We survey beaches, and the worst gap in our data is the surf zone: too deep to walk, too rough for a boat. I want a battery-powered tracked crawler that drives off dry sand, through the breakers and along the bottom, and logs the ground profile as it goes. It carries a mast so that the satellite antenna stays above water where it's up to 2.5 m deep. With the mast off, the same vehicle should take other instruments down to 100 m. It lives in salt water and sand.

It has to carry 200 kg on deck and climb a 20 degree slope with that load. If someone stops it or the power dies there, it must stay put. On the level I'd like 2.2 kN of pull for towing gear. Speed at least 0.6 m/s, 15 km on a charge, and a full recharge within 12 hours without opening any housing. Fully loaded it should press on the sand with less than 8 kPa, or we'll spend our days digging it out.

Put together, it must stand on a trailer bed of 1.7 by 1.4 m. Aim for 250 kg ready to drive, without deck load or ballast, because we'll sometimes have to drag it home. It should come apart on the beach with hand tools, and no section may weigh more than 150 kg, which is what our truck's hoist takes. We expect to build 10 a year, and I'd like each to cost us no more than about $50,000 to build, sensors included. How it's made, and by whom, is up to you.

# The design

**What the surf and the slope ask for**

I allow for a vehicle near 280 kg, so 480 kg laden. On 20 degrees that needs 480 × 9.81 × sin 20° = 1.6 kN along the slope. The towing case asks for 2.2 kN plus rolling drag, so it sets the drive. At 100 m the sea presses with 1.0 MPa on every dry housing. For the mast I assume a breaker running at 3 m/s.

**Dry room inside the tracks**

One hull between the tracks is the obvious layout. Batteries, motors, reducers and gear cases come to about 103 kg, which leaves 47 kg for a pressure hull under the 150 kg section limit. I estimate 89 kg for the shells, lids and fittings that this volume needs. The hull would also face the breakers with a broad flat front.

So each track gets its own pod, in the space that its belt encloses anyway. The belt's runs are 259 mm apart inside. A pod 216 mm high with 20 mm wear strips above and below fills that. A light open frame joins the two units, and water passes through it.

**A bought belt, wide enough for wet sand**

The wheel axes are 1,216 mm apart. With 310 mm belts the laden pressure is 4.7 kN / (2 × 1.216 × 0.31 m²) = 6.2 kPa. Belts 200 mm wide would give 9.7 kPa and miss the limit.

A modular plastic belt would need its own moulds or a lot of machining for 20 belts a year. A one-piece snowmobile track comes with rods, lugs and steel clips, so the cost aim settles it. Its clips slide on polyethylene strips. Acetal sprockets of 13 teeth, routed from plate, drive its inner nubs.

**Pods that hold out 100 m of water**

Milled from solid, each pod would start as 138 kg of aluminium. A casting would need patterns for 20 pieces a year. I weld the pods from 6061 plate and machine the seal faces and bores afterwards.

Two bulkheads divide the length. The outer wall's largest bay is 332 × 166 mm and 12 mm thick. With its edges taken as hinges, it bears 0.61 × 1.0 × (166/12)² = 117 MPa. The inner wall is 25 mm thick where the drive and frame bolt on, and pocketed to 12 mm between its ribs to save mass.

The lid seals on a 3.53 mm O-ring under 34 M6 screws. The sea pushes the rim inward with about 1.0 × (166/2 + 20) = 103 N per mm of length, more than friction under the lid can hold. Two ribs, 830 mm long and 5 mm deep, therefore stand inside the rim and prop it. The screws only clamp.

**Torque at the sprockets**

The belt's pitch gives a sprocket radius of 13 × 64 / 2π = 132 mm. The slope then needs 106 N m at each side. A 3.2 N m servo motor through 62.5:1 at 88% gives 175 N m, or 2.6 kN from both tracks, and 350 N m at its peak.

A motor and reducer in line with the sprocket would be simplest, but the reducer would see all 175 and 350 N m. A size 80 planetary unit is rated at 110, with 176 at peak. I use it at 25:1, where it carries about 72 and 144 N m, and follow it with spur gears of 20, 50 and 50 teeth. These also bring the drive forward 206 mm, so motor and reducer lie across the dry pod.

The gears are hardened 16MnCr5 and run in grease in a milled case on the pod's inner side. The pinion has its own two bearings and a loose spline, so the reducer carries torque only. The stainless output shaft runs in two 6208 bearings. The hub is a bell that reaches back over the outer one, which puts the belt's middle only 29 mm beyond that bearing's centre. The inner bearing carries more, since the gear overhangs it by 33 mm. At peak the teeth push with 350 / (0.0625 × cos 20°) = 6.0 kN, so it bears at most 6.0 × 107/74 + 2.6 × 29/74 = 9.7 kN before belt tension, against a static rating of about 18 kN. A lapped face seal keeps the sea out, with a lip seal behind it.

Each motor has a spring-applied brake of 4 N m, which is 250 N m at the sprocket.

**Idlers that live in sand**

Ball bearings here would need seals as good as the drive's. Greased acetal bushes on a fixed 30 mm axle are cheaper and tolerate some grit. Fresh grease pushes old grease out past the lips. Two M10 jack screws move the axle through 50 mm to fit and tighten the belt.

**A mast held by wires**

A breaker on 2.15 m of wet pole, 40 mm thick, pushes with about 0.5 kN. Unstayed, a 44 × 2.5 mm tube would bear 510 N m at its foot, or 160 MPa, with every wave. Four 3 mm stainless stays to a collar at 1,950 mm take most of that. The pole can then be a bought carbon windsurfing spar of 1.1 kg, which saves tooling. Phenolic liners keep the carbon off the aluminium.

**A frame that comes apart on the beach**

Two cross tubes, 40 mm with 10 mm walls, and three rails are welded into one frame. Its spigots slide into the track units, and one M8 bolt crosses each. The rear sockets are slotted at their screws to take up the welded frame's error in length.

The worst case is the laden vehicle perched on two diagonal corners. Tubes and spigots of 35 mm would then bear 100 MPa, against 110 beside the welds, and that margin of 1.1 could drop the load. At 40 mm the tube's section modulus is 5.89 cm³ instead of 4.07, and the stress falls to 100 × 4.07 / 5.89 = 69 MPa.

Each front spigot's straight part bears on only 31 mm of the gear case's bore. Its moment of 0.41 kN m pries there with about 0.41 / (2/3 × 0.031) = 20 kN at either end. The gear case has 10 and 13 mm of metal beside the bore. At the bore's mouth the force spreads over half of the 31 mm, of which the frame bolt's hole leaves 13.5. That bears 20,000 / (23 × 13.5) = 64 MPa, or about 195 at the bore's edge, against 276 for unwelded 6061. At the other end the hole leaves only 8.5 mm, but the 9 mm of case beyond the straight part helps there. The rear sockets are deeper and bear less.

**Power, wiring and stopping**

Each pod holds two 51.2 V, 40 Ah batteries, 8.2 kWh in all. A charge port on each pod feeds 8 A, so 80 Ah takes 10 hours. The satellite receiver is in the starboard pod and the computer in the port one. Deck housings hold the gyro, the heading unit and the interface board. The heading unit's box is acetal, but motors, steel gears and battery leads can still disturb its compass: the error has to be mapped with the drives running.

Wet-mate plugs join the sections, and underwater coax plugs the antennas. No cable crosses a turning joint, since the motor cases stand still. A deck switch opens both contactors and lets the brakes close. A leak raises an alarm and turns the vehicle for shore, but cuts no drive.

**Building and opening it**

The gear train is built into its case on the bench, and the case is bolted to the pod. Batteries and electronics go in from above, then the lid, the upper strips, the idler and last the belt. Fuses and batteries can therefore only be reached with belt, upper strips and lid off. I accept that to keep hatches out of the pressure shell. After a leak, live wet batteries could burn whoever opens the pod. Each one's protection board must cut its output once the vehicle is stopped ashore. That need is missed: a control lead to each battery, the signal that trips it and a way to switch the battery on again have to be worked out. The cells behind the board stay live in any case, so the manual's rule is that a leaked pod stays shut, outdoors and clear of people, until a lithium battery specialist takes over.

**Check against the brief**

- Antenna clear in 2.5 m of water: met in still water. Its base is 2.92 m above the ground; crests more than 0.4 m above still water will reach it. Higher surf is a miss: which crests must a taller, newly stayed mast clear?
- Depth 100 m: to be tested. The pods' plates are estimated at up to 145 MPa. The face seal is rated at 12 bar, but the lip seal behind it at 10, with no margin: a stronger one has to be found.
- Deck load 200 kg: to be tested. Perched on two diagonal corners, the frame is estimated at 69 MPa, against 110 beside its welds, a margin of 1.6.
- Climbing 20 degrees laden: to be tested. The drive gives 175 N m a side against 106 before rolling drag, and grip on sand is unproven.
- Holding there without power: met by the brakes, 250 against 106 N m. Grip again to be tested.
- Dragging it home: open when the power is dead. The brakes then lock both belts, so it slides, at about 1.7 kN on level sand. A way to free them from outside the pods must be added.
- Pull 2.2 kN: the drive gives 2.6, which leaves 0.4 for rolling drag. To be tested on sand. Unladen it's a miss, as sand at 32° friction grips with 279 × 9.81 × tan 32° = 1.7 kN; towing takes 200 kg of ballast, for 2.9 ashore. On the seabed the pods and steel ballast lose 131 kg to buoyancy, which leaves at most 348 × 9.81 × tan 32° = 2.1 kN, a miss: must it tow there too, with more ballast than the deck's 200 kg?
- Speed: met, 0.75 m/s at the motors' rated speed, before any slip on sand.
- Range 15 km: to be tested. At an assumed 70% efficiency the batteries allow a mean drag of 1.4 kN, less what the electronics take.
- Recharge: met, about 10 hours with both pods closed.
- Ground pressure: met as a mean over the belts, 6.2 kPa.
- Trailer: met, 1,516 × 1,220 mm, or 1,526 long with the idlers fully back.
- Mass 250 kg: missed. The estimate is 279 kg, mostly pods and batteries. Will the buyer accept that, or lose one 17 kg battery per pod, and half the energy, for 245 kg? Over 15 km that allows a mean drag of only 0.7 kN, and the battery left needs a fuse and board for more than the 25 A that the motor alone takes.
- Sections under 150 kg: about 126 kg for a track unit by estimate, to be weighed.
- Hand tools: met. Four bolts, the stays' hooks, the cable plugs, a cable tie and the recovery line part it.
- Cost: not costed. The bought belt, spar and motors and the welded plate serve it. Parts and labour must be priced against the $50,000 before release.
- Ground profile: not shown. Satellite receiver, gyro, pressure sensor and computer are drawn, but the error in height has to be worked out. Other instruments get a port of 12 V, 1 A.
- Salt water and sand: to be tested. Zinc anodes and greased seals are drawn; anode life and the wear of belts, strips and bushes are still to be estimated.

Breakers from the side are also to be tested. The pods displace 51 litres each, so the vehicle is much lighter on the seabed, and it may need ballast on deck.

The model below has neither the battery cut-off, nor a way to free the brakes, nor a stronger lip seal, nor anything that waits for the buyer's answers. Next:

1. Work out the battery cut-off and the freeing of the brakes, find a stronger lip seal, add all three and price the whole; release waits for this.
2. Try towing with ballast.
3. Get the buyer's three answers.

design.py (build123d, millimetres) builds the pieces and their assembly, and ends with product, the parts list, where each made piece names the folder of its shop programs. Its other words: bodies: what moves as one, the first standing still; joins: how the copies of a body hold; joints: a tree, each at 0 in the pose drawn; couples: gears, screws, belts and cables; rolls: how it runs on the floor; cables: drawn only; order: each copy with the way it comes from, and how far; show: about six seconds of the product at work; along: threaded on before the wire is fixed; carries: the load of its use; yearly: how many are made in a year; spec: the ratings, loads, sizes and flows of such a product; drives: what moves each axis; tools: tool points with their payload; harnesses: wires and cables with their ends, holds and runs, cut to length. Part 1 of 4:

FILE: design.py
"""Amphibious tracked survey crawler: two track units, a centre frame and a stayed mast."""
import math

from build123d import *


# x points to the driven end, y to port, z up. In a track unit, u runs outboard from the track's middle.
STARBOARD, PORT = SIDES = (-1, 1)
LEAD = 0.5  # lead-in of bores, spigots and shaft ends
UNF = 11.11  # 7/16-20 UNF, the thread of wet-mate bulkhead connectors
THREAD_PITCH = {3: 0.5, 4: 0.7, 5: 0.8, 6: 1, 8: 1.25, 10: 1.5, UNF: 1.27, 12: 1.75}
TAP_DRILL = {3: 2.5, 4: 3.3, 5: 4.2, 6: 5, 8: 6.8, 10: 8.5, UNF: 9.9, 12: 10.2}
CLEAR = {3: 3.4, 4: 4.5, 5: 5.5, 6: 6.6, 8: 9, 10: 11, 12: 13.5}  # ISO 273 medium
CAP_HEAD = {3: 5.5, 4: 7, 5: 8.5, 6: 10, 8: 13, 10: 16}  # ISO 4762
SUNK_HEAD = 2.24  # ISO 10642, in diameters
CORD, CORD_GROOVE_W, CORD_GROOVE_DEPTH = 2, 2.7, 1.5  # ISO 3601 static groove, 25% squeeze
POD_CORD, POD_GROOVE_W, POD_GROOVE_DEPTH = 3.53, 4.7, 2.7  # the same against a welded pod, 24% squeeze

# Track: 128 inch snowmobile track of 2.52 inch pitch
PITCH, TRACK_ROWS, SPROCKET_TEETH = 64, 51, 13
AXLE_X, AXLE_Z = (TRACK_ROWS - SPROCKET_TEETH) * PITCH / 4, 150
TRACK_W, TRACK_Y = 310, 455
BELT_R, BELT_T = 129.5, 6
RIDGE = (20, 12, 4)  # foot, top and height of the ridge over each cross rod
LUG = (16, 8, AXLE_Z - BELT_R - BELT_T)
LUG_ROWS = [[(-155, -112), (-26, 26), (112, 155)], [(-74, -22), (22, 74)], [(-146, -108), (-50, -8), (8, 50), (108, 146)]]
WINDOW_U, WINDOW_W = 91, 26
NUB, NUB_U, NUB_W = (24, 14, 12), 37.5, 24  # drive nubs inside the belt
CLIP_T, CLIP_W, HORN_H, HORN_U, HORN_EVERY = 1.5, 24, 15, 14, 3

# Pod: a welded pressure housing inside each track. The weld metal that fills the vees of its seams is not drawn
POD_REAR, POD_FRONT, POD_IN, POD_OUT, POD_BOTTOM, POD_TOP = -440, 470, -110, 150, 42, 258
POD_L, POD_W = POD_FRONT - POD_REAR, POD_OUT - POD_IN
POD_X, POD_U = (POD_FRONT + POD_REAR) / 2, (POD_OUT + POD_IN) / 2
FLOOR_T, LID_T, RIM_T, RIM_W, WALL_T, INNER_WALL_T = 15, 15, 20, 25, 12, 25  # 145 MPa in the plates under 100 m of water, with the softer seams taken as hinges
FLOOR_Z, LID_Z, RIM_Z = POD_BOTTOM + FLOOR_T, POD_TOP - LID_T, POD_TOP - LID_T - RIM_T
ROOM_IN, ROOM_OUT = POD_IN + INNER_WALL_T, POD_OUT - WALL_T
OUTER_EAR_X, EAR_GAP = -565, 10  # the gap lets the cutter round the rim of the welded pod
FRONT_EAR_Z = 52  # 16 above the guide horns
WELD_VEE = 9  # 45 degrees, on floor, rim and end walls; with the root run it fuses the whole of a 12 mm wall
END_WALL_X, BULKHEAD_X = (-434, POD_FRONT - WALL_T), (-156, 114)  # rear faces
LID_GROOVE_INSET, LID_SCREW_INSET, LID_SCREW_GRID = 18.5, 9, (14, 5)
LID_DOWEL_D, LID_DOWEL_HOLE, LID_DOWELS = 5, 5.3, [(s * 414, POD_W / 2 - LID_SCREW_INSET) for s in SIDES]  # both on one edge: the lid seats one way only
LID_RIB, LID_RIB_PLAY = (830, 8, 5), 0.1  # the play across both ribs, in the rim's opening
LID_SETBACK = 0.5  # of its long edges, to pass the gear case's lug
LIMBER_HOLE = (25, 8)
WALL_POCKETS = [(-404, -296, 75, 205), (-284, -176, 75, 205), (-124, -21, 75, 205), (-9, 94, 75, 205), (144, 316, 125, 205)]
STRIP_L, STRIP_W, STRIP_T, STRIP_RAMP, STRIP_TAPER = 990, 25, 20, (50, 12), (60, 8)
STRIP_SCREWS, STRIP_SEAT, STRIP_SLOT, STRIP_WASHER = [-420, -225, 0, 225, 420], 8, 4, (5.3, 10, 1)  # 18 or more from the holes inside the floor
STRIP_THREAD = 8.5  # leaves 4 of lid or floor under the drill's point
ANODE, ANODE_X, ANODE_Z, ANODE_SCREWS, ANODE_SEAT = (76, 14, 10), (-150, 235), 106, (-16, 16), 6  # on bare metal
DECK_ANODE = (130, 85)
LINK_PORT, CHARGE_PORT, VENT_PORT, RELIEF_PORT = POD_PORTS = [(215, 180), (165, 180), (190, 145), (240, 145)]
COAX_PORTS = [(270, 180), (298, 180)]  # starboard only

# Final drive: 25:1 planetary reducer and a 2.5:1 spur train in a sealed, grease-packed case
MODULE, PINION_TEETH, GEAR_TEETH, GEAR_W, BACKLASH, REDUCER_RATIO = 2.5, 20, 50, 22, 0.15, 25
DRIVE, IDLER, MOTOR = (AXLE_X, AXLE_Z), (-AXLE_X, AXLE_Z), (402, AXLE_Z)
FIRST_MESH, SECOND_MESH, TRAIN_L = MODULE * (PINION_TEETH + GEAR_TEETH) / 2, MODULE * GEAR_TEETH, AXLE_X - MOTOR[0]
TRAIN_DROP = math.acos((FIRST_MESH**2 + TRAIN_L**2 - SECOND_MESH**2) / (2 * FIRST_MESH * TRAIN_L))
LAYSHAFT = (MOTOR[0] + FIRST_MESH * math.cos(TRAIN_DROP), AXLE_Z - FIRST_MESH * math.sin(TRAIN_DROP))
CASE_T, CASE_BACK, COVER_T, GEAR_ROOM_D, PINION_ROOM_D = 40, 12, 12, 135, 86
CASE_U, COVER_U, CASE_FLOOR_U = POD_IN - CASE_T, POD_IN - CASE_T - COVER_T, POD_IN - CASE_BACK
GEAR_U = CASE_U + 3
CASE_OUTLINE = [(322, 86, 12), (420, 39, 60), (563, 39, 60), (694, 92, 85), (694, 236, 85), (500, 236, 7.5), (500, 258, 8), (437, 258, 4), (437, 213, 7.5), (322, 219, 12)]
COVER_OUTLINE = CASE_OUTLINE[:5] + [(509, 236, 8), (477, 203, 15), (452, 203, 15), (438, 213, 15), CASE_OUTLINE[-1]]
CASE_BOLTS = [(340, 202), (340, 98), (402, 70), (582, 61), (532, 222)]
CASE_BOLT_THREAD, CASE_BOLT_WALL = 17, 4  # the holes are wet; this wall stays between the drill's point and the dry room
CASE_DOWELS, COVER_DOWELS, DOWEL_D, DOWEL_L, COVER_DOWEL_OUT = [(333, 150), (514, 222)], [(333, 128), (560, 226)], 8, 20, 6
COVER_SCREW_RINGS = [(DRIVE, 79, (105, 60, 15, -30, -75)), (LAYSHAFT, 79, (88, -90, -135)), (MOTOR, 55, (75, 135, 195, 250))]
LAY_PIN_D, LAY_PIN_L, LAY_PIN_SEAT, LAY_BEARING = 25, 42.6, 7.5, (25, 47, 12)  # 6005
REDUCER_D, REDUCER_L, REDUCER_PILOT, REDUCER_PCD, REDUCER_SHAFT = 80, 110, 60, 70, 20
REDUCER_SHOULDER, REDUCER_END = POD_IN - 4, POD_IN - 40
REDUCER_WASHER, CASE_SINK = (6.4, 12, 1.6), 6  # ISO 7089; the depth of the screws' seats in the case's floor
REDUCER_SEAT_D = REDUCER_WASHER[1] + 1
# The pinion runs between two bearings of its own, 1.6 kN on each at rated torque (C 7.2 kN); its loose spline gives the reducer torque only
PINION_BEARING, PINION_SHOULDER, PINION_PORT_D, PINION_FLOAT = (30, 47, 9), (34, 1), 42, 0.3  # 6906
PINION_BEARING_U = (GEAR_U + GEAR_W + PINION_SHOULDER[1], GEAR_U - PINION_SHOULDER[1] - PINION_BEARING[2])
PINION_U, PINION_END, PINION_JOURNAL = PINION_BEARING_U[1], PINION_BEARING_U[0] + PINION_BEARING[2], PINION_BEARING[0] + 0.01
SPLINES, SPLINE_ROOT, SPLINE_W, SPLINE_PLAY = 6, 16, 4, 0.15  # ISO 14, 6 x 16 x 20; 60 MPa on its flanks at the peak of 150 N m
MOTOR_SQUARE, MOTOR_CORNERS, MOTOR_L, MOTOR_PILOT, MOTOR_HOLES, MOTOR_SHAFT, MOTOR_FLANGE = 86, 110, 135, 73, 69.6, 14, 10  # NEMA 34 flange
MOTOR_U, MOTOR_PORT_D = POD_IN + REDUCER_L, 112
FACE_RING_D = 120  # mean diameter of the O-rings behind the gear case
BEARING, BEARING_U = (40, 80, 18), (-112, -38)  # 6208
CARRIER_D, CARRIER_FLANGE, CARRIER_PILOT, CARRIER_PCD, CARRIER_SCREWS, CARRIER_END = 104, (130, 20), 88, 104, 8, -12
CARRIER_SPIGOT = CARRIER_PILOT - 0.08
CARRIER_MOUTH = (0.7, 2)  # ISO 3601-2 lead-in for the cartridge's O-ring: on the radius, along the axis
CARTRIDGE_END, CARTRIDGE_PCD, CARTRIDGE_SCREWS, CARTRIDGE_PILOT = 8, 93, 6, BEARING[1] - 0.06
SEAL_LAND, LIP_SEAL_D, LIP_SEAL_W, FACE_SEAL_D, FACE_SEAL_U = 50, 65, 8, 72, (0, 9)
GEAR_SEAT_D, SHAFT_SQUARE, SQUARE_CORNERS, END_WASHER_T = 38, 36, 44, 6  # the seals' lips pass clear over the square
GEAR_HEXAGON, GEAR_HEXAGON_END = 32, GEAR_U + 24  # 90 MPa on its flats at peak torque
COVER_POCKETS = [(DRIVE, 54, 4.5), (MOTOR, PINION_PORT_D, 8)]  # for the end washer and the pinion's end
LAY_SEAT_D, LAY_SEAT_DEPTH = LAY_BEARING[1] - 0.02, 10.2  # N6; 0.4 of end float between the shims
LAY_BEARING_U = (GEAR_U + GEAR_W - LAY_SEAT_DEPTH, GEAR_U + LAY_SEAT_DEPTH - LAY_BEARING[2])
LAY_ASIDE, LAY_LIFT = 2.5, 0.5  # the lay gear's way in: past the pinion's bearing, and over its shim

# Wheels
SPROCKET_T, SPROCKET_U, SPROCKET_PCD, WHEEL_SCREWS = 25, 25, 140, 6
SPROCKET_OPENING_D, SPROCKET_OPENING_PCD = 22, 186
SPROCKET_DOWEL, SPROCKET_DOWEL_DEPTH = (0, SPROCKET_PCD / 2), DOWEL_L / 2 + 1  # in line with a pocket: both sprockets of a hub seat only in step
SPROCKET_WASHER, SPROCKET_SINK, IDLER_WASHER, IDLER_SINK = (8.4, 16, 1.6), 10, (6.4, 12, 1.6), 8  # ISO 7089
HUB_D, HUB_PILOT, HUB_WEB_U, HUB_FACE_U = 160, 116, 20, SPROCKET_U + SPROCKET_T
HUB_CAP_D, HUB_CAP_T, HUB_CAP_PCD, HUB_WASHER = 76, 5, 62, (13, 37, 3)
IDLER_T, IDLER_U, IDLER_HUB_D, IDLER_PILOT, IDLER_PCD = 20, 51, 80, 48, 65  # the wheels guide the nubs within 1.5, as the strips do the horns
IDLER_OPENING_D, IDLER_OPENING_PCD = 60, 160
AXLE_D, BUSH_D, BUSH_L, BUSH_FLANGE, IDLER_HUB_END = 30, 36, 35, (46, 10.5), 65
IDLER_SEAL, THRUST_WASHER, NIPPLE_SEAT, NIPPLE_SPOT = (40, 7), (50, 2), IDLER_HUB_D / 2 - 1, 14
COLLAR_D, COLLAR_W, COLLAR_U = 48, 16, 76
SLACKEN, TIGHTEN = 40, 10  # travel of the adjuster
BRACKET_X, BRACKET_H, BRACKET_T, BRACKET_END = (-660, -450), 70, 20, 15
SPANNER_ROOM = (17, 50)  # round the lock nut
BRACKET_U = (POD_IN + WALL_T, ROOM_OUT - BRACKET_T)
BRACKET_SCREWS = [(x, AXLE_Z + z) for x in (-530, -470) for z in (-22, 22)]

# Centre frame
FRAME_Z, CROSS_X, CROSS_D, RAIL_D, RAIL_Y = 227, (-612, 467), 40, 30, 262
# The frame stays as welded (110 MPa beside the seams). The deck load and 500 N in each stay give 60 MPa in the ribbed rails and
# 41 in the cross tubes; perched on two diagonal corners with that load, the cross tubes and spigots bear 69.
CROSS_WALL, RAIL_WALL = 10, 4
RIB_T, RIB_DEPTHS, RIB_TIE_X = 10, [(-510, 5), (-200, 40), (-20, 40), (330, 5)], 150  # under each rail: its depth along x
SOCKET_Y = TRACK_Y + COVER_U
SPIGOT_D, SPIGOT_L, SPIGOT_COLLAR, SPIGOT_COLLAR_D, SPIGOT_BOLT, SPIGOT_PLAY = 40, 51, 4, 45, 30, 0.4
NOSE = (3, 8)  # taper of the spigots that are joined on the beach
SOCKET_BLOCK, SOCKET_SLOT, SOCKET_SINK, CASE_LUG, FRAME_BOLT_SEAT = (92, 62), 6, 12, 68, 30
SOCKET_SCREWS = [(x, z) for x in (-30, 30) for z in (-17, 17)]
SOCKET_WASHER = (10.5, 18, 1.6)  # ISO 7092; it bridges the slot
BRACE_D, BRACE_X, BRACE_ANGLE, DRAIN_D = 12, -332, 45, 6
DECK_T = 10
DECK_Z = FRAME_Z + RAIL_D / 2 + DECK_T
DECK_OUTLINE = [(-160, -272, 8), (50, -272, 8), (50, -42, 20), (395, -42, 10), (395, 122, 10), (50, 122, 20), (50, 272, 8), (-160, 272, 8)]

# Mast and rigging
MAST_X, MAST_FOOT_Z, MAST_TOP_Z, MAST_D, MAST_WALL = -60, 350, 2940, (44, 29), 2.5
FOOT_FLANGE, FOOT_PCD, FOOT_SPIGOT = (98, 16), 76, 150
HEEL_BORE, HEEL_T, HEEL_NOTCH, FOOT_PIN, FOOT_PIN_Z = 33, 12, (6.4, 9), 6, 4.5
STAY_COLLAR, STAY_COLLAR_Z, STAY_COLLAR_BORE, STAY_COLLAR_SCREW, STAY_COLLAR_GAP = (96, 64, 14), 1950, 39, 26, 1
STAY_TOP, STAY_FOOT = (37, 20), (490, RAIL_Y)
BOSS_D, BOSS_L = 20, 42
DECK_EYE, COLLAR_EYE, BUCKLE_EYE = (14, 8, 18), (11, 6, 16), (11, 6)  # mean radius, wire, height of the centre
HOOK, QUICK_LINK, THIMBLE = (72, 21, 8), (36, 16, 4), (26, 14, 5)  # mean length, mean width, wire
BUCKLE_L, BUCKLE_BODY, SWAGE_L = 194, 110, 24
HEAD_Z, HEAD_T, HEAD_BORE, HEAD_SCREW_X = 2908, 12, 33, 27
DISC_D, DISC_T, DISCS = 136, 3, [(70, 48), (-70, 48)]
ANTENNA, ANTENNA_STUD, ANTENNA_STUD_L = (26, 32), 15.875, 24  # 5/8-11 UNC survey mount
HITCH_Z = 2660
WHIP, WHIP_ABOVE, WHIP_BELOW = (-18, -21), 40, 45

# Deck housings: length, width, depth of the body, thickness of the lid
JUNCTION, JUNCTION_ROOM, JUNCTION_AT = (200, 150, 44, 8), (168, 118, 36, 10), (290, 40)
JUNCTION_SCREWS = [(x, y) for x in (-92, -31, 31, 92) for y in (-68.5, 68.5)] + [(-93.5, 0), (93.5, 0)]
JUNCTION_FEET = [(x, y) for x in (-80, 80) for y in (-67, 67)]
JUNCTION_PORT_Z = 26
JUNCTION_PORTS = {"starboard": (60, -75, 0, -1), "port": (100, -20, 1, 0), "payload": (100, 36, 1, 0), "gyro": (-12, -75, 0, -1), "heading": (-55, -75, 0, -1), "radio": (-100, 36, -1, 0), "depth": (0, 75, 0, 1)}
COMPASS_BOX, COMPASS_ROOM, COMPASS_AT = (176, 118, 85, 15), (146, 72, 70, 12), (-15, -100)
COMPASS_SCREWS = [(x, y) for x in (-59, 59) for y in (-47, 47)]
COMPASS_FEET = [(x, z) for x in (-45, 45) for z in (18, 56)]
COMPASS_PORT, STOP_AT, STOP_L, STOP_D = (0, 20), (10, 50), 40, 22.3  # IEC 60947-5-1 panel hole
RADIO_BOX, RADIO_ROOM, RADIO_AT = (100, 106, 75, 12), (68, 74, 60, 16), (-70, 140)
RADIO_SCREWS = [(x, y) for x in (-40, 40) for y in (-43, 43)]
RADIO_EDGE_SCREWS = [(x, -47) for x in (-17, 17)]
RADIO_FEET = [(x, z) for x in (-36, 36) for z in (14, 44)]
RADIO_PORTS = [(16, -18), (-16, -18)]
SMALL_UNIT, SMALL_UNIT_SCREWS, RADIO_UNIT_Y, COMPASS_UNIT_X = (44, 30, 16), (-18, 18), 15, 35
GYRO_X, GYRO_Z, GYRO_TUBE, GYRO_CAP_T, GYRO_PCD, GYRO_FEET = 0, 326, (66, 90, 136), 15, 81, (-24, 24)
GYRO, GYRO_SCREW_PCD, GYRO_PILOT = (60, 70), 50, 4
CONNECTOR_OUT, CONNECTOR_IN, PLUG_L, COAX_PLUG_L, ELBOW = 22, 19, 66, 44, (20, 24)
CHARGE_SHELL = 18  # no link plug or its sleeve fits it

# Inside the pods
BATTERY, BATTERY_X, PAD_T, PAD_SQUEEZE = (252, 202, 158), (-285, -15), 4, 1
BATTERY_HOOD, BATTERY_HOOD_X = (170, 44, 14), -25
LIFTING_LOOP, LOOP_Y, LOOP_RISE = (25, 1.2), 53, 18
BATTERY_TRAY, BATTERY_LIP, BATTERY_TRAY_CORNER = (BATTERY[0] + 4, BATTERY[1] + 4, 1.5), 20, 16
BATTERY_TRAY_SCREWS = [(x, y) for x in (-90, 90) for y in (-60, 60)]
BATTERY_Z = FLOOR_Z + BATTERY_TRAY[2] + PAD_T - PAD_SQUEEZE
BATTERY_TOP = BATTERY_Z + BATTERY[2]
STRAP_U, STRAP_W, STRAP_T = [POD_U + s * 82 for s in SIDES], 26, 3
LID_PROPS = [(-46, -12), (64, 86)]
LEAD_TIE_U, LEAD_TIE_Z = (36, -4), 196
FUSE_BLOCK, FUSE_AT, FUSE_SCREWS = (44, 140, 32), (156, 16), [(0, -64), (0, 64)]
CONTACTOR, CONTACTOR_AT, CONTACTOR_SCREWS = (40, 48), (222, 66), [(0, -26), (0, 26)]
SERVO, SERVO_AT, SERVO_SCREWS = (76, 116, 28), (288, 34), [(x, y) for x in (-30, 30) for y in (-53, 53)]
LEAK_AT, UNIT_FLANGE = (225, -62), 4
DIODE, DIODE_AT, DIODE_SCREWS = (40, 25, 14), (176, -70), [(-16, 0), (16, 0)]
TRAY, TRAY_AT, TRAY_LIP, POST_L = (156, 152, 2), (264, 36), 14, 100
TRAY_POSTS = [(x, y) for x in (-70, 70) for y in (-64, 64)]
TRAY_Z = FLOOR_Z + POST_L + TRAY[2]
BOARD_T, BOARD_LIFT = 1.6, 6
POD_BOARD, POD_BOARD_X = (70, 100), -39
POD_BOARD_HOLES = [(x, y) for x in (-30, 30) for y in (-45, 45)]
INTERFACE_BOARD, INTERFACE_BOSS = (116, 72), (8, 4)
INTERFACE_HOLES = [(x, y) for x in (-53, 53) for y in (-31, 31)]
LINK_NETS = ["+12V", "GND", "CANH", "CANL", "TX", "RX", "RUN", "OFF"]
POD_SOCKETS = {  # series, x, y, turn, nets
    "J1": ("VH", -28, -16, 270, ["+48V", "GND"]), "J2": ("XH", 0, 42, 0, LINK_NETS), "J3": ("XH", 12, -43, 180, ["CANH", "CANL", "GND", "UNIT", "RUN", "READY", "LEAK"]),
    "J4": ("XH", -29, 5, 90, ["RUN", "READY"]), "J5": ("XH", 26, 26, 270, ["UNIT", "GND", "TX", "RX"]), "J6": ("PH", -29, 23, 90, ["PROBE", "WET"]),
    "J7": ("PH", -29, -32, 90, ["DRIVE", None, None]),
}
INTERFACE_SOCKETS = {
    "J1": ("XH", 34, -29, 180, LINK_NETS[:4] + ["GNSS_TX", "GNSS_RX"] + LINK_NETS[6:]), "J2": ("XH", 52, -10, 270, LINK_NETS[:4] + ["PC_TX", "PC_RX"] + LINK_NETS[6:]),
    "J3": ("XH", 52, 16, 270, ["PAYLOAD", "GND", "CANH", "CANL"]), "J4": ("PH", -8, -30, 180, ["SENSORS", "GND", "GYRO_TX", "GYRO_RX"]),
    "J5": ("PH", -38, -30, 180, ["SENSORS", "GND", "HEADING_TX", "HEADING_RX", "ARMED", "RUN", "OFF", "GND"]), "J6": ("PH", -52, 16, 90, ["SENSORS", "GND", "RADIO_TX", "RADIO_RX", "GND"]),
    "J7": ("PH", -4, 30, 0, ["+3V3", "GND", "DEPTH"]),
}
STACK, STACK_X, STACK_H = (70, 96), 39, 20
STACK_HOLES = [(x, y) for x in (-30, 30) for y in (-43, 43)]
STANDOFF_D = 4.2  # M3, self-clinching

BELOW = (Align.CENTER, Align.CENTER, Align.MAX)
ABOVE = (Align.CENTER, Align.CENTER, Align.MIN)


# Sketches and patterns that several pieces share


def polar(radius, angle, centre=(0, 0)):
    return centre[0] + radius * math.cos(math.radians(angle)), centre[1] + radius * math.sin(math.radians(angle))


def bolt_circle(pcd, count, start=0, centre=(0, 0)):
    return [polar(pcd / 2, start + 360 * k / count, centre) for k in range(count)]


def on_top(points, z):
    return [Pos(x, y, z) for x, y in points]


def underneath(points, z):
    return [Pos(x, y, z) * Rot(180, 0, 0) for x, y in points]


def facing(point, way):
    return Plane(point, z_dir=way).location


def outline(corners, z=0):
    """A polygon of (x, y, corner radius) at height z."""
    with BuildSketch(Plane.XY.offset(z)) as sketch:
        Polygon(*[c[:2] for c in corners], align=None)
        for x, y, radius in corners:
            if radius:
                fillet(sketch.vertices().sort_by_distance((x, y, 0))[0], radius)
    return sketch.sketch


def rounded(length, width, radius, z=0, centre=(0, 0)):
    with BuildSketch(Plane.XY.offset(z)) as sketch:
        with Locations(centre):
            RectangleRounded(length, width, radius)
    return sketch.sketch


def hexagon(across_flats, z=0):
    with BuildSketch(Plane.XY.offset(z)) as sketch:
        RegularPolygon(across_flats / 2, 6, major_radius=False)
    return sketch.sketch


def band(line, width):
    """A groove of that width along the edge of a sketch."""
    wire = line.face().outer_wire()
    return Face(wire.offset_2d(width / 2), [wire.offset_2d(-width / 2)])


def half_section(outside, inside=None, lead=LEAD, tapers=None):
    """The section of a turned piece. Each side reads z, diameter, z, diameter, ..., z; outer corners are chamfered.
    tapers gives the corners at some z a lead-in of their own: (on the radius, along the axis)."""
    def steps(row):
        return [(row[k] / 2, row[k + j]) for k in range(1, len(row), 2) for j in (-1, 1)]

    corners = [Vector(p) for p in steps(outside) + steps(inside or (outside[0], 0, outside[-1]))[::-1]]
    points = []
    for before, here, after in zip(corners[-1:] + corners, corners, corners[1:] + corners[:1]):
        come, go = (here - before).normalized(), (after - here).normalized()
        taper = (tapers or {}).get(here.Y, (lead, lead))
        back, on = taper if come.X else taper[::-1]
        points += [here - come * back, here + go * on] if lead and here.X and come.cross(go).Z > 0 else [here]
    with BuildSketch(Plane.XZ) as sketch:
        Polygon(*points, align=None)
    return sketch.sketch


class BlindHole(BasePartObject):
    """A flat-bottomed hole, down from its location."""

    def __init__(self, d, depth):
        super().__init__(Solid.make_cylinder(d / 2, depth, Plane.XY.offset(-depth)), mode=Mode.SUBTRACT)


class TappedHole(BasePartObject):
    """A blind thread, drilled two pitches deeper than it is tapped."""

    def __init__(self, size, depth):
        drilled = depth + 2 * THREAD_PITCH[size]
        core = Solid.make_cylinder(TAP_DRILL[size] / 2, drilled, Plane.XY.offset(-drilled))
        super().__init__(core + Solid.make_cylinder(size / 2, depth, Plane.XY.offset(-depth)), mode=Mode.SUBTRACT)


# Track


def row_place(row):
    """Where a row lies on the belt's inner face: x along the belt, y outward. Row 0 is over the idler."""
    straight, half = 2 * AXLE_X / PITCH, TRACK_ROWS / 2
    run, k = divmod(row % TRACK_ROWS, half)
    turn = max(k - straight, 0) * 360 / SPROCKET_TEETH
    return Rot(0, 0, 180 * run) * Pos(min(k, straight) * PITCH - AXLE_X, 0) * Rot(0, 0, -turn) * Pos(0, BELT_R)


def tooth(foot, top, height, base, way=1):
    """The corners of a lug or nub, with its root sunk into the belt."""
    side = [(foot / 2, base - 2 * way), (foot / 2, base), (top / 2, base + height * way)]
    return (side + [(-x, y) for x, y in side[::-1]])[::way]


def make_track():
    rows = [row_place(k) for k in range(TRACK_ROWS)]
    with BuildPart() as track:
        with BuildSketch():
            SlotCenterToCenter(2 * AXLE_X, 2 * (BELT_R + BELT_T))
            SlotCenterToCenter(2 * AXLE_X, 2 * BELT_R, mode=Mode.SUBTRACT)
            with Locations(rows):
                Polygon(*tooth(*RIDGE, BELT_T), align=None)
        extrude(amount=TRACK_W / 2, both=True)
        with Locations([row_place(k + 0.5) * Pos(0, 0, s * WINDOW_U) for k in range(TRACK_ROWS) for s in SIDES]):
            Box(PITCH - RIDGE[0] - 1, 4 * BELT_T, WINDOW_W, mode=Mode.SUBTRACT)
        lugs = []
        for first, spans in enumerate(LUG_ROWS):
            for start, end in spans:
                with BuildSketch(Plane.XY.offset(start), mode=Mode.PRIVATE) as lug:
                    with Locations(rows[first :: len(LUG_ROWS)]):
                        Polygon(*tooth(*LUG, BELT_T), align=None)
                lugs += extrude(lug.sketch, end - start, mode=Mode.PRIVATE).solids()
        add(lugs)
        with BuildSketch(Plane.XY.offset(-NUB_U), Plane.XY.offset(NUB_U)):
            with Locations(rows):
                Polygon(*tooth(*NUB, 0, -1), align=None)
        extrude(amount=NUB_W / 2, both=True)
    return track.part


def make_track_clip(horn=False):
    foot, top, height = RIDGE
    with BuildPart() as clip:
        with BuildSketch():
            bar = Polygon((foot / 2, 0), *tooth(*RIDGE, BELT_T)[1:-1], (-foot / 2, 0), align=None)
            offset(amount=CLIP_T, kind=Kind.INTERSECTION)
            add(bar, mode=Mode.SUBTRACT)
        extrude(amount=CLIP_W / 2, both=True)
        if horn:
            with Locations((0, -CLIP_T / 2)):
                Box(foot, CLIP_T, HORN_U, align=ABOVE)
            extrude(outline([(foot / 2, 0, 0), (-foot / 2, 0, 0), (-foot / 2, -HORN_H, 4), (foot / 2, -HORN_H, 4)], HORN_U), CLIP_T)
    return clip.part


# Pod. Flat pieces lie as in the port unit (y is u); side plates stand as in the starboard unit (y is up, z is u).


def lid_screws():
    (along, across), length, width = LID_SCREW_GRID, POD_L - 2 * LID_SCREW_INSET, POD_W - 2 * LID_SCREW_INSET
    return [(length * (i / (along - 1) - 0.5), width * (j / (across - 1) - 0.5)) for i in range(along) for j in range(across) if i in (0, along - 1) or j in (0, across - 1)]


def shifted(points, by):
    return [(x + by[0], y + by[1]) for x, y in points]


STRIP_HOLES = [(x, s * WINDOW_U - POD_U) for s in SIDES for x in STRIP_SCREWS]
FLOOR_UNIT_SCREWS = shifted(FUSE_SCREWS, FUSE_AT) + shifted(CONTACTOR_SCREWS, CONTACTOR_AT) + shifted(SERVO_SCREWS, SERVO_AT) + shifted(DIODE_SCREWS, DIODE_AT) + [LEAK_AT]
BATTERY_TRAY_HOLES = [hole for x in BATTERY_X for hole in shifted(BATTERY_TRAY_SCREWS, (x, POD_U))]
STANDOFFS = shifted(POD_BOARD_HOLES, (POD_BOARD_X, 0)) + shifted(STACK_HOLES, (STACK_X, 0))
COVER_SCREWS = [polar(radius, angle, centre) for centre, radius, angles in COVER_SCREW_RINGS for angle in angles]
ANODE_HOLES = [(x + dx, ANODE_Z) for x in ANODE_X for dx in ANODE_SCREWS]


def make_port_floor():
    with BuildPart() as floor:
        with Locations((POD_X, POD_U)):
            Box(POD_L, POD_W, FLOOR_T, align=ABOVE)
        chamfer(floor.edges().group_by(Axis.Z)[-1], WELD_VEE)
        extrude(rounded(POD_L, POD_W, 2, centre=(POD_X, POD_U)), FLOOR_T, mode=Mode.INTERSECT)
        with Locations(underneath(shifted(STRIP_HOLES, (POD_X, POD_U)), 0)):
            TappedHole(5, STRIP_THREAD)
        with Locations(on_top(FLOOR_UNIT_SCREWS + BATTERY_TRAY_HOLES + shifted(TRAY_POSTS, TRAY_AT), FLOOR_T)):
            TappedHole(4, 9.5)
    return floor.part


def other_hand(piece):
    with BuildPart() as mirrored:
        mirror(piece, Plane.XZ)
    return mirrored.part


def make_starboard_floor():
    return other_hand(make_port_floor())


def make_outer_wall():
    ear = POD_REAR - EAR_GAP
    with BuildPart() as wall:
        extrude(outline([(OUTER_EAR_X, FLOOR_Z, 6), (POD_FRONT, FLOOR_Z, 0), (POD_FRONT, RIM_Z, 0), (ear, RIM_Z, 1), (ear, POD_TOP, 2), (OUTER_EAR_X, POD_TOP, 6)]), WALL_T)
        with Locations(BRACKET_SCREWS):
            Hole(CLEAR[8] / 2)
    return wall.part


def inner_wall(ports):
    """The ribbed wall that carries the drive on its front ear, and the idler and the frame on its rear ear."""
    rear, front = POD_REAR - EAR_GAP, POD_FRONT + EAR_GAP
    front_ear = [(550, FLOOR_Z, 20), (570, FRONT_EAR_Z, 20), (593, FRONT_EAR_Z, 8), (593, 70, 8), (538, 115, 20), (538, 185, 20), (550, 205, 8), (550, 240, 8), (front, 240, 6), (front, RIM_Z, 7.5)]
    rear_ear = [(rear, RIM_Z, 7.5), (rear, 257, 6), (-657, 257, 22), (-657, 194, 8), (OUTER_EAR_X, 194, 10), (OUTER_EAR_X, FLOOR_Z, 30)]
    pocket_depth = INNER_WALL_T - WALL_T
    with BuildPart() as wall:
        extrude(outline(front_ear + rear_ear), INNER_WALL_T)
        for x0, x1, z0, z1 in WALL_POCKETS + [(OUTER_EAR_X - 20, BRACKET_X[1] + 2, AXLE_Z - BRACKET_H / 2 - 0.2, AXLE_Z + BRACKET_H / 2 + 0.2)]:
            extrude(rounded(x1 - x0, z1 - z0, 10, WALL_T, ((x0 + x1) / 2, (z0 + z1) / 2)), pocket_depth, mode=Mode.SUBTRACT)
        with Locations(MOTOR):
            Hole(MOTOR_PORT_D / 2)
        with Locations(BRACKET_SCREWS):
            Hole(CLEAR[8] / 2)
        with Locations(ports):
            Hole(UNF / 2)
        with Locations(shifted(SOCKET_SCREWS, (CROSS_X[0], FRAME_Z))):
            Hole(10 / 2)
        with Locations(underneath(CASE_BOLTS, 0)):
            TappedHole(8, CASE_BOLT_THREAD)
        with Locations(underneath(CASE_DOWELS, 0)):
            BlindHole(DOWEL_D, DOWEL_L / 2 + 2)
        with Locations(underneath(ANODE_HOLES, 0)):
            TappedHole(5, 12)
    return wall.part


def make_starboard_inner_wall():
    return inner_wall(POD_PORTS + COAX_PORTS)


def make_port_inner_wall():
    return other_hand(inner_wall(POD_PORTS))


def make_end_wall():
    with BuildPart() as wall:
        Box(ROOM_OUT - ROOM_IN, RIM_Z - FLOOR_Z, WALL_T, align=ABOVE)
        chamfer(wall.edges().filter_by(Axis.Y).group_by(Axis.Z)[-1], WELD_VEE)
    return wall.part


def make_bulkhead():
    """Props the walls and the lid; straps pass beside its props and leads between them, and the leads are tied through its holes.
    Water from the battery bays runs through its lower corners to the leak probe."""
    wide, high = LIMBER_HOLE
    foot = [(ROOM_IN, FLOOR_Z + high, 0), (ROOM_IN + wide, FLOOR_Z + high, 4), (ROOM_IN + wide, FLOOR_Z, 0), (ROOM_OUT - wide, FLOOR_Z, 0), (ROOM_OUT - wide, FLOOR_Z + high, 4), (ROOM_OUT, FLOOR_Z + high, 0)]
    props = [c for u0, u1 in LID_PROPS[::-1] for c in ((u1, BATTERY_TOP, 0), (u1, LID_Z - 0.2, 2), (u0, LID_Z - 0.2, 2), (u0, BATTERY_TOP, 0))]
    with BuildPart() as bulkhead:
        extrude(outline([*foot, (ROOM_OUT, BATTERY_TOP, 0), *props, (ROOM_IN, BATTERY_TOP, 0)]), WALL_T)
        extrude(rounded(130, 80, 30, centre=((ROOM_IN + ROOM_OUT) / 2, (FLOOR_Z + BATTERY_TOP) / 2)), WALL_T, mode=Mode.SUBTRACT)
        with Locations([(u + s * 10, LEAD_TIE_Z) for u in LEAD_TIE_U for s in SIDES]):
            Hole(10 / 2)
        with Locations([facing((u, BATTERY_TOP, WALL_T / 2), (0, 1, 0)) for u in STRAP_U]):
            TappedHole(5, 11)
    return bulkhead.part


def lid_seal_line(inward=0):
    inset = LID_GROOVE_INSET + inward
    return rounded(POD_L - 2 * inset, POD_W - 2 * inset, 18 - inward)


def make_pod_rim():
    """The O-ring lies in its top, stretched 2% round the groove's inner wall."""
    with BuildPart() as rim:
        Box(POD_L, POD_W, RIM_T, align=ABOVE)
        chamfer(rim.edges().group_by(Axis.Z)[0], WELD_VEE)
        extrude(rounded(POD_L, POD_W, 2), RIM_T, mode=Mode.INTERSECT)
        extrude(rounded(POD_L - 2 * RIM_W, POD_W - 2 * RIM_W, 12), RIM_T, mode=Mode.SUBTRACT)
        extrude(Pos(0, 0, RIM_T) * band(lid_seal_line(), POD_GROOVE_W), POD_GROOVE_DEPTH, dir=(0, 0, -1), mode=Mode.SUBTRACT)
        with Locations(on_top(lid_screws(), RIM_T)):
            TappedHole(6, 12)
        with Locations(on_top(LID_DOWELS, RIM_T)):
            BlindHole(LID_DOWEL_D, DOWEL_L / 2 + 1)
    return rim.part


def make_pod_lid():
    """Its two ribs enter the rim and prop the side walls against the sea, so that its screws only clamp."""
    length, width, height = LID_RIB
    with BuildPart() as lid:
        extrude(rounded(POD_L, POD_W - 2 * LID_SETBACK, 2), LID_T)
        with BuildSketch():
            with GridLocations(0, POD_W - 2 * RIM_W - LID_RIB_PLAY - width, 1, 2):
                SlotOverall(length, width)
        extrude(amount=-height)
        chamfer(lid.edges().group_by(Axis.Z)[0], LEAD)
        with Locations(LID_DOWELS):
            Hole(LID_DOWEL_HOLE / 2)
        with Locations(on_top(lid_screws(), LID_T)):
            CounterSinkHole(CLEAR[6] / 2, 6 * SUNK_HEAD / 2, counter_sink_angle=90)
        with Locations(on_top(STRIP_HOLES, LID_T)):
            TappedHole(5, STRIP_THREAD)
    return lid.part


def make_wear_strip():
    """Fixed at its middle; slots let it grow in the sun. Its ends reach past the pod, and are tapered to lead the horns in."""
    (run, drop), (taper_l, taper_w), end = STRIP_RAMP, STRIP_TAPER, STRIP_L / 2
    flank = [(end, STRIP_W / 2 - taper_w), (end - taper_l, STRIP_W / 2), (taper_l - end, STRIP_W / 2), (-end, STRIP_W / 2 - taper_w)]
    with BuildPart() as strip:
        with BuildSketch(Plane.XZ):
            Polygon((-end, 0), (end, 0), (end, STRIP_T - drop), (end - run, STRIP_T), (run - end, STRIP_T), (-end, STRIP_T - drop), align=None)
        extrude(amount=STRIP_W, both=True)
        with BuildSketch():
            Polygon(*flank, *[(-x, -y) for x, y in flank], align=None)
        extrude(amount=STRIP_T, mode=Mode.INTERSECT)
        for d, z in ((CLEAR[5], 0), (STRIP_WASHER[1] + 1, STRIP_SEAT)):
            with BuildSketch(Plane.XY.offset(z)):
                Circle(d / 2)
                with Locations([(x, 0) for x in STRIP_SCREWS if x]):
                    SlotCenterToCenter(STRIP_SLOT, d)
            extrude(amount=STRIP_T, mode=Mode.SUBTRACT)
    return strip.part


def make_battery_pad():
    with BuildPart() as pad:
        extrude(rounded(BATTERY[0] - 6, BATTERY[1] - 6, 20), PAD_T)
        with Locations(BATTERY_TRAY_SCREWS):
            Hole(5)
    return pad.part


def channel(plane, width, height, t, way=1):
    """The section of a sheet with both edges bent up, or down; the web lies from 0 to t."""
    web, edge, align = (0, 0, Align.MIN) if way > 0 else (t, -1, Align.MAX)
    with BuildSketch(plane) as section:
        for inset, mode in ((0, Mode.ADD), (t, Mode.SUBTRACT)):
            with BuildSketch(mode=mode) as face:
                with Locations((0, web + way * inset)):
                    Rectangle(width - 2 * inset, height, align=(Align.CENTER, align))
                fillet(face.vertices().group_by(Axis.Y)[edge], 2 * t - inset)
    return section.sketch


def make_battery_tray():
    length, width, t = BATTERY_TRAY
    with BuildPart() as tray:
        extrude(channel(Plane.YZ, width, BATTERY_LIP, t), length / 2 - BATTERY_TRAY_CORNER, both=True)
        extrude(channel(Plane.XZ, length, BATTERY_LIP, t), width / 2 - BATTERY_TRAY_CORNER, both=True)
        with Locations(BATTERY_TRAY_SCREWS):
            Hole(CLEAR[4] / 2)
    return tray.part


def make_battery_strap():
    """Its rear end hooks under the rim."""
    rear, front = END_WALL_X[0] + WALL_T + 1, BULKHEAD_X[1] + WALL_T + 2
    with BuildPart() as strap:
        extrude(rounded(front - rear, STRAP_W, 3, centre=((front + rear) / 2, 0)), STRAP_T)
        with Locations([(x + WALL_T / 2, 0) for x in BULKHEAD_X]):
            Hole(CLEAR[5] / 2)
    return strap.part


def make_tray():
    length, width, t = TRAY
    with BuildPart() as tray:
        extrude(channel(Plane.YZ, width, TRAY_LIP, t, -1), length / 2, both=True)
        with Locations(TRAY_POSTS):
            Hole(CLEAR[4] / 2)
        with Locations(STANDOFFS):
            Hole(STANDOFF_D / 2)
    return tray.part


def bare_board(size, holes):
    with BuildPart() as board:
        Box(*size, BOARD_T, align=ABOVE)
        with Locations(holes):
            Hole(3.2 / 2)
    return board.part


def make_pod_board():
    return bare_board(POD_BOARD, POD_BOARD_HOLES)


def make_interface_board():
    return bare_board(INTERFACE_BOARD, INTERFACE_HOLES)


# Final drive. Along each axis, z is u.


def gear_room(z=0, grow=0):
    with BuildSketch(Plane.XY.offset(z)) as room:
        for end, d in ((DRIVE, GEAR_ROOM_D), (MOTOR, PINION_ROOM_D)):
            SlotCenterPoint((Vector(LAYSHAFT) + Vector(end)) / 2, end, d + 2 * grow)
        necks = [v for v in room.vertices() if abs((Vector(v) - Vector(LAYSHAFT)).length - GEAR_ROOM_D / 2 - grow) < 0.01 and v.X < LAYSHAFT[0] - 25]
        fillet(necks, 20 - grow)
    return room.sketch


def cover_seal_line(z=0):
    return gear_room(z, 4)


def make_starboard_gear_case():
    with BuildPart() as case:
        extrude(outline(CASE_OUTLINE, CASE_U), CASE_T)
        extrude(gear_room(CASE_U), CASE_T - CASE_BACK, mode=Mode.SUBTRACT)
        extrude(band(cover_seal_line(CASE_U), CORD_GROOVE_W), CORD_GROOVE_DEPTH, dir=(0, 0, 1), mode=Mode.SUBTRACT)
        with BuildSketch(Plane.XY.offset(POD_IN)):
            with Locations(MOTOR, DRIVE):
                Circle((FACE_RING_D + POD_GROOVE_W) / 2)
                Circle((FACE_RING_D - POD_GROOVE_W) / 2, mode=Mode.SUBTRACT)
        extrude(amount=-POD_GROOVE_DEPTH, mode=Mode.SUBTRACT)
        with Locations(DRIVE):
            Hole(CARRIER_PILOT / 2)
        with Locations((*MOTOR, POD_IN)):
            CounterBoreHole(PINION_PORT_D / 2, REDUCER_PILOT / 2, 3.2)
        with Locations(underneath([MOTOR], CASE_FLOOR_U)):
            BlindHole(PINION_BEARING[1], PINION_END - CASE_FLOOR_U)
        chamfer(bore_ends(case.edges(), PINION_BEARING[1])[0], LEAD)
        with Locations(underneath(bolt_circle(REDUCER_PCD, 4, 45, MOTOR) + bolt_circle(CARRIER_PCD, CARRIER_SCREWS, 0, DRIVE), CASE_FLOOR_U)):
            BlindHole(10.5, CASE_SINK)
            BlindHole(CLEAR[6], CASE_BACK)
        with Locations(underneath(bolt_circle(REDUCER_PCD, 4, 45, MOTOR), CASE_FLOOR_U)):
            BlindHole(REDUCER_SEAT_D, CASE_SINK)
        with Locations(underneath([LAYSHAFT], CASE_FLOOR_U)):
            BlindHole(LAY_PIN_D, LAY_PIN_SEAT)
        with Locations(underneath(COVER_SCREWS, CASE_U)):
            TappedHole(5, 15)
        with Locations(CASE_BOLTS):
            Hole(CLEAR[8] / 2)
        with Locations(on_top(CASE_DOWELS, POD_IN)):
            BlindHole(DOWEL_D + 0.03, DOWEL_L / 2 + 1)
        with Locations(underneath(COVER_DOWELS, CASE_U)):
            BlindHole(DOWEL_D, DOWEL_L - COVER_DOWEL_OUT + 1)
        with Locations((CROSS_X[1], FRAME_Z)):
            Hole(SPIGOT_D / 2)
        with Locations(facing((CROSS_X[1] - FRAME_BOLT_SEAT, FRAME_Z, COVER_U + SPIGOT_BOLT), (-1, 0, 0))):
            BlindHole(CLEAR[8], FRAME_BOLT_SEAT)
            TappedHole(8, CASE_LUG)
    return case.part


def make_port_gear_case():
    return other_hand(make_starboard_gear_case())


def make_starboard_gear_cover():
    """Clears the cross tube and the case bolts' heads, so that it comes off alone."""
    with BuildPart() as cover:
        extrude(outline(COVER_OUTLINE, COVER_U), COVER_T)
        for centre, d, depth in COVER_POCKETS:
            with Locations((*centre, CASE_U)):
                BlindHole(d, depth)
        with Locations((*MOTOR, CASE_U)):
            BlindHole(PINION_BEARING[1], CASE_U - PINION_U + PINION_FLOAT)
        chamfer(bore_ends(cover.edges(), PINION_BEARING[1])[1], LEAD)
        with Locations(on_top(COVER_DOWELS, CASE_U)):
            BlindHole(DOWEL_D + 0.03, COVER_DOWEL_OUT + 1)
        with Locations((*LAYSHAFT, CASE_U)):
            BlindHole(LAY_PIN_D + 0.03, LAY_PIN_SEAT)
        with Locations(COVER_SCREWS):
            Hole(CLEAR[5] / 2)
        with Locations(CASE_BOLTS):
            Hole(CAP_HEAD[8] / 2 + 0.5)
    return cover.part


def make_port_gear_cover():
    return other_hand(make_starboard_gear_cover())


def gear_outline(teeth):
    """Involute teeth of 20 degrees, the first on +x."""
    pitch_r, pressure = MODULE * teeth / 2, math.radians(20)
    base_r, root_r, tip_r = pitch_r * math.cos(pressure), pitch_r - 1.25 * MODULE, pitch_r + MODULE

    def half_angle(r):
        roll = math.acos(min(base_r / r, 1))
        return math.degrees((math.pi * MODULE / 2 - BACKLASH) / (2 * pitch_r) + math.tan(pressure) - pressure - math.tan(roll) + roll)

    start_r = max(base_r, root_r)
    radii, edges = (start_r, (start_r + tip_r) / 2, tip_r), []
    for k in range(teeth):
        middle, step = 360 * k / teeth, 360 / teeth
        rising, falling = ([polar(r, middle + way * half_angle(r)) for r in radii] for way in (-1, 1))
        root = [polar(root_r, middle + angle) for angle in (-half_angle(root_r), half_angle(root_r), step - half_angle(root_r))]
        edges += [Edge.make_three_point_arc(*rising), Edge.make_line(rising[-1], falling[-1]), Edge.make_three_point_arc(*falling), Edge.make_line(*root[1:])]
        if start_r > root_r:
            edges += [Edge.make_line(root[0], rising[0]), Edge.make_line(root[1], falling[0])]
    return Pos(0, 0, GEAR_U) * Face(Wire(edges))


def bore_ends(edges, d):
    """The two outermost edges of a bore."""
    circles = edges.filter_by(GeomType.CIRCLE).filter_by(lambda edge: edge.is_closed and math.isclose(edge.radius, d / 2)).sort_by(Axis.Z)
    return [circles[0], circles[-1]]

def spline_corners():
    """The outline of the pinion's splined bore."""
    root, tip, half = math.sqrt(SPLINE_ROOT**2 - SPLINE_W**2) / 2, REDUCER_SHAFT / 2, SPLINE_W / 2
    corners = [Vector(p).rotate(Axis.Z, 360 * k / SPLINES) for k in range(SPLINES) for p in ((root - 0.5, -half), (tip, -half), (tip, half), (root - 0.5, half))]
    return [(p.X, p.Y) for p in corners]


def make_pinion():
    shoulder_d, shoulder = PINION_SHOULDER
    with BuildPart() as pinion:
        extrude(gear_outline(PINION_TEETH), GEAR_W, dir=(0, 0, 1))
        revolve(half_section((PINION_U, PINION_JOURNAL, PINION_END)), Axis.Z)
        with Locations((0, 0, GEAR_U - shoulder)):
            Cylinder(shoulder_d / 2, GEAR_W + 2 * shoulder, align=ABOVE)
            Hole(SPLINE_ROOT / 2)
        chamfer(bore_ends(pinion.edges(), SPLINE_ROOT), LEAD)
        with BuildSketch(Plane.XY.offset(PINION_U)):
            Polygon(*spline_corners(), align=None)
        extrude(amount=PINION_END - PINION_U, mode=Mode.SUBTRACT)
    return pinion.part


def make_lay_gear():
    with BuildPart() as gear:
        extrude(gear_outline(GEAR_TEETH), GEAR_W, dir=(0, 0, 1))
        with Locations(underneath([(0, 0)], GEAR_U) + on_top([(0, 0)], GEAR_U + GEAR_W)):
            CounterBoreHole(LAY_BEARING[1] / 2 - 2, LAY_SEAT_D / 2, LAY_SEAT_DEPTH)
        chamfer(bore_ends(gear.edges(), LAY_SEAT_D), LEAD)
    return gear.part


def make_lay_pin():
    """Shut in between case and cover."""
    with BuildPart() as pin:
        revolve(half_section((0, LAY_PIN_D - 0.01, LAY_PIN_L)), Axis.Z)
    return pin.part


def make_drive_gear():
    """Centred by its round seat, and driving through the hexagon."""
    with BuildPart() as gear:
        extrude(gear_outline(GEAR_TEETH), GEAR_W, dir=(0, 0, 1))
        revolve(half_section((GEAR_U + 1, 52, BEARING_U[0])), Axis.Z)
        with Locations((0, 0, BEARING_U[0])):
            BlindHole(GEAR_SEAT_D, BEARING_U[0] - GEAR_HEXAGON_END)
        chamfer(bore_ends(gear.edges(), GEAR_SEAT_D)[1], LEAD)
        extrude(hexagon(GEAR_HEXAGON, GEAR_U), GEAR_HEXAGON_END - GEAR_U, mode=Mode.SUBTRACT)
    return gear.part


def make_gear_washer():
    with BuildPart() as washer:
        revolve(half_section((0, 48, END_WASHER_T)), Axis.Z)
        with Locations((0, 0, END_WASHER_T)):
            CounterSinkHole(CLEAR[8] / 2, 8 * SUNK_HEAD / 2, counter_sink_angle=90)
    return washer.part


def make_drive_shaft():
    """Cones lead the gear onto the hexagon, the seals onto their land and the hub onto the square."""
    start, shoulder, end = GEAR_U + 0.5, BEARING_U[1] + BEARING[2], HUB_FACE_U - 0.5
    steps = (start, GEAR_SEAT_D - 0.02, BEARING_U[0] + 0.5, BEARING[0] + 0.01, shoulder, SEAL_LAND, HUB_WEB_U, SQUARE_CORNERS, end)
    with BuildPart() as shaft:
        revolve(half_section(steps, tapers={start: (4, 2.5), HUB_WEB_U: (1.5, 4), end: (5, 3)}), Axis.Z)
        with BuildSketch(Plane.XY.offset(HUB_WEB_U)):
            Circle(SEAL_LAND)
            Rectangle(SHAFT_SQUARE - 0.06, SHAFT_SQUARE - 0.06, mode=Mode.SUBTRACT)
        extrude(amount=end - HUB_WEB_U, mode=Mode.SUBTRACT)
        with BuildSketch(Plane.XY.offset(start)):
            Circle(GEAR_SEAT_D)
            RegularPolygon((GEAR_HEXAGON - 0.06) / 2, 6, major_radius=False, mode=Mode.SUBTRACT)
        extrude(amount=GEAR_HEXAGON_END - GEAR_U, mode=Mode.SUBTRACT)
        with Locations((0, 0, end)):
            TappedHole(12, 25)
        with Locations(underneath([(0, 0)], start)):
            TappedHole(8, 16)
    return shaft.part


def make_bearing_carrier():
    flange_d, flange_t = CARRIER_FLANGE
    with BuildPart() as carrier:
        revolve(half_section((POD_IN - 8, CARRIER_SPIGOT, POD_IN, flange_d, POD_IN + flange_t, CARRIER_D, CARRIER_END), (POD_IN - 8, BEARING[1] - 8, BEARING_U[0], BEARING[1], CARRIER_END)), Axis.Z)
        with Locations((0, 0, CARRIER_END)):
            Cone(BEARING[1] / 2, BEARING[1] / 2 + CARRIER_MOUTH[0], CARRIER_MOUTH[1], align=BELOW, mode=Mode.SUBTRACT)
        with Locations(underneath(bolt_circle(CARRIER_PCD, CARRIER_SCREWS), POD_IN)):
            TappedHole(6, 12)
        with Locations(on_top(bolt_circle(CARTRIDGE_PCD, CARTRIDGE_SCREWS), CARRIER_END)):
            TappedHole(4, 11)
    return carrier.part


def ring(bore, d, length, lead=0.3):
    with BuildPart() as piece:
        revolve(half_section((0, d, length), (0, bore, length), lead), Axis.Z)
    return piece.part


def make_inner_spacer():
    return ring(BEARING[0] + 0.2, 48, BEARING_U[1] - BEARING_U[0] - BEARING[2])


def make_outer_spacer():
    return ring(72, BEARING[1] - 0.2, BEARING_U[1] - BEARING_U[0] - BEARING[2])


def make_seal_cartridge():
    """Holds the bearings in; the room between its lip seal and its face seal is packed with grease."""
    start = BEARING_U[1] + BEARING[2]
    groove = (start + CARRIER_END - CORD_GROOVE_W) / 2
    with BuildPart() as cartridge:
        revolve(half_section((start, CARTRIDGE_PILOT, CARRIER_END, CARRIER_D, CARTRIDGE_END), (start, 70, start + 2, SEAL_LAND + 4, CARRIER_END, LIP_SEAL_D, FACE_SEAL_U[0], FACE_SEAL_D, CARTRIDGE_END)), Axis.Z)
        revolve(half_section((groove, BEARING[1], groove + CORD_GROOVE_W), (groove, BEARING[1] - 2 * CORD_GROOVE_DEPTH, groove + CORD_GROOVE_W), 0), Axis.Z, mode=Mode.SUBTRACT)
        with Locations(on_top(bolt_circle(CARTRIDGE_PCD, CARTRIDGE_SCREWS), CARTRIDGE_END)):
            CounterBoreHole(CLEAR[4] / 2, 4, 4.5)
    return cartridge.part


def make_drive_hub():
    """A bell over the bearing carrier: the narrow gap between them keeps sand from the seal."""
    rim = -SPROCKET_U - 10
    with BuildPart() as hub:
        revolve(half_section((rim, HUB_PILOT - 0.2, -SPROCKET_U, HUB_D, SPROCKET_U, HUB_PILOT - 0.2, HUB_FACE_U), (rim, CARRIER_D + 2, HUB_WEB_U, SHAFT_SQUARE - 4, HUB_FACE_U)), Axis.Z)
        extrude(rounded(SHAFT_SQUARE, SHAFT_SQUARE, 5.5, HUB_WEB_U), HUB_FACE_U - HUB_WEB_U, mode=Mode.SUBTRACT)
        web = hub.faces().filter_by(Plane.XY).sort_by_distance((0, 0, HUB_WEB_U))[0]
        chamfer(web.inner_wires()[0].edges(), LEAD)
        with Locations(on_top(bolt_circle(SPROCKET_PCD, WHEEL_SCREWS), SPROCKET_U) + underneath(bolt_circle(SPROCKET_PCD, WHEEL_SCREWS), -SPROCKET_U)):
            TappedHole(8, 16)
        with Locations(on_top([SPROCKET_DOWEL], SPROCKET_U) + underneath([SPROCKET_DOWEL], -SPROCKET_U)):
            BlindHole(DOWEL_D, SPROCKET_DOWEL_DEPTH)
        with Locations(on_top(bolt_circle(HUB_CAP_PCD, WHEEL_SCREWS), HUB_FACE_U)):
            TappedHole(4, 9)
    return hub.part


def make_hub_cap():
    with BuildPart() as cap:
        revolve(half_section((0, HUB_CAP_D, HUB_CAP_T)), Axis.Z)
        Hole(CLEAR[12] / 2)
        with Locations(bolt_circle(HUB_CAP_PCD, WHEEL_SCREWS)):
            Hole(CLEAR[4] / 2)
    return cap.part


def make_sprocket():
    foot, top, height = NUB
    with BuildPart() as sprocket:
        with BuildSketch() as teeth:
            Circle(BELT_R)
            with PolarLocations(BELT_R, SPROCKET_TEETH, 90):
                Polygon(*[(y, -x) for x, y in tooth(foot + 4, top + 2, height + 2, 0, -1)], align=None, mode=Mode.SUBTRACT)
            fillet(teeth.vertices(), 5.5)
        extrude(amount=SPROCKET_T)
        Hole(HUB_PILOT / 2)
        with Locations(bolt_circle(SPROCKET_OPENING_PCD, WHEEL_SCREWS, 30)):
            Hole(SPROCKET_OPENING_D / 2)
        with Locations(on_top(bolt_circle(SPROCKET_PCD, WHEEL_SCREWS), SPROCKET_T)):
            CounterBoreHole(CLEAR[8] / 2, SPROCKET_WASHER[1] / 2 + 0.5, SPROCKET_SINK)
        with Locations(underneath([SPROCKET_DOWEL], 0)):
            BlindHole(CLEAR[DOWEL_D], SPROCKET_DOWEL_DEPTH)
    return sprocket.part


# Idler


def make_idler_wheel():
    with BuildPart() as wheel:
        Cylinder(BELT_R, IDLER_T, align=ABOVE)
        Hole(IDLER_PILOT / 2)
        with Locations(bolt_circle(IDLER_OPENING_PCD, WHEEL_SCREWS, 30)):
            Hole(IDLER_OPENING_D / 2)
        with Locations(bolt_circle(IDLER_PCD, WHEEL_SCREWS)):
            Hole(CLEAR[6] / 2)
        with Locations(on_top(bolt_circle(IDLER_PCD, WHEEL_SCREWS), IDLER_T)):
            BlindHole(IDLER_WASHER[1] + 1, IDLER_SINK)
    return wheel.part


def make_idler_hub():
    """Full of grease, which a gun drives out past the seals' lips, and the sand with it."""
    end = IDLER_HUB_END
    with BuildPart() as hub:
        revolve(half_section((-end, IDLER_PILOT - 0.2, -IDLER_U, IDLER_HUB_D, IDLER_U, IDLER_PILOT - 0.2, end), (-end, BUSH_D, BUSH_L + 1 - end, AXLE_D + 2, end - BUSH_L - 1, BUSH_D, end)), Axis.Z)
        with Locations(on_top(bolt_circle(IDLER_PCD, WHEEL_SCREWS), IDLER_U) + underneath(bolt_circle(IDLER_PCD, WHEEL_SCREWS), -IDLER_U)):
            TappedHole(6, 13)
        with Locations(facing((0, IDLER_HUB_D / 2, 0), (0, 1, 0))):
            BlindHole(NIPPLE_SPOT, IDLER_HUB_D / 2 - NIPPLE_SEAT)
            BlindHole(TAP_DRILL[6], IDLER_HUB_D / 2)
            BlindHole(6, 10)
    return hub.part


def make_idler_bush():
    """Its bore closes 0.1 as it is pressed in. Its flange holds the seal, and is trapped, so that it cannot creep out."""
    flange_d, flange_t = BUSH_FLANGE
    with BuildPart() as bush:
        revolve(half_section((-BUSH_L, BUSH_D + 0.1, 0, flange_d, flange_t), (-BUSH_L, AXLE_D + 0.2, flange_t - IDLER_SEAL[1] - 0.5, IDLER_SEAL[0], flange_t)), Axis.Z)
    return bush.part


def make_thrust_washer():
    return ring(AXLE_D + 0.3, *THRUST_WASHER, 0)
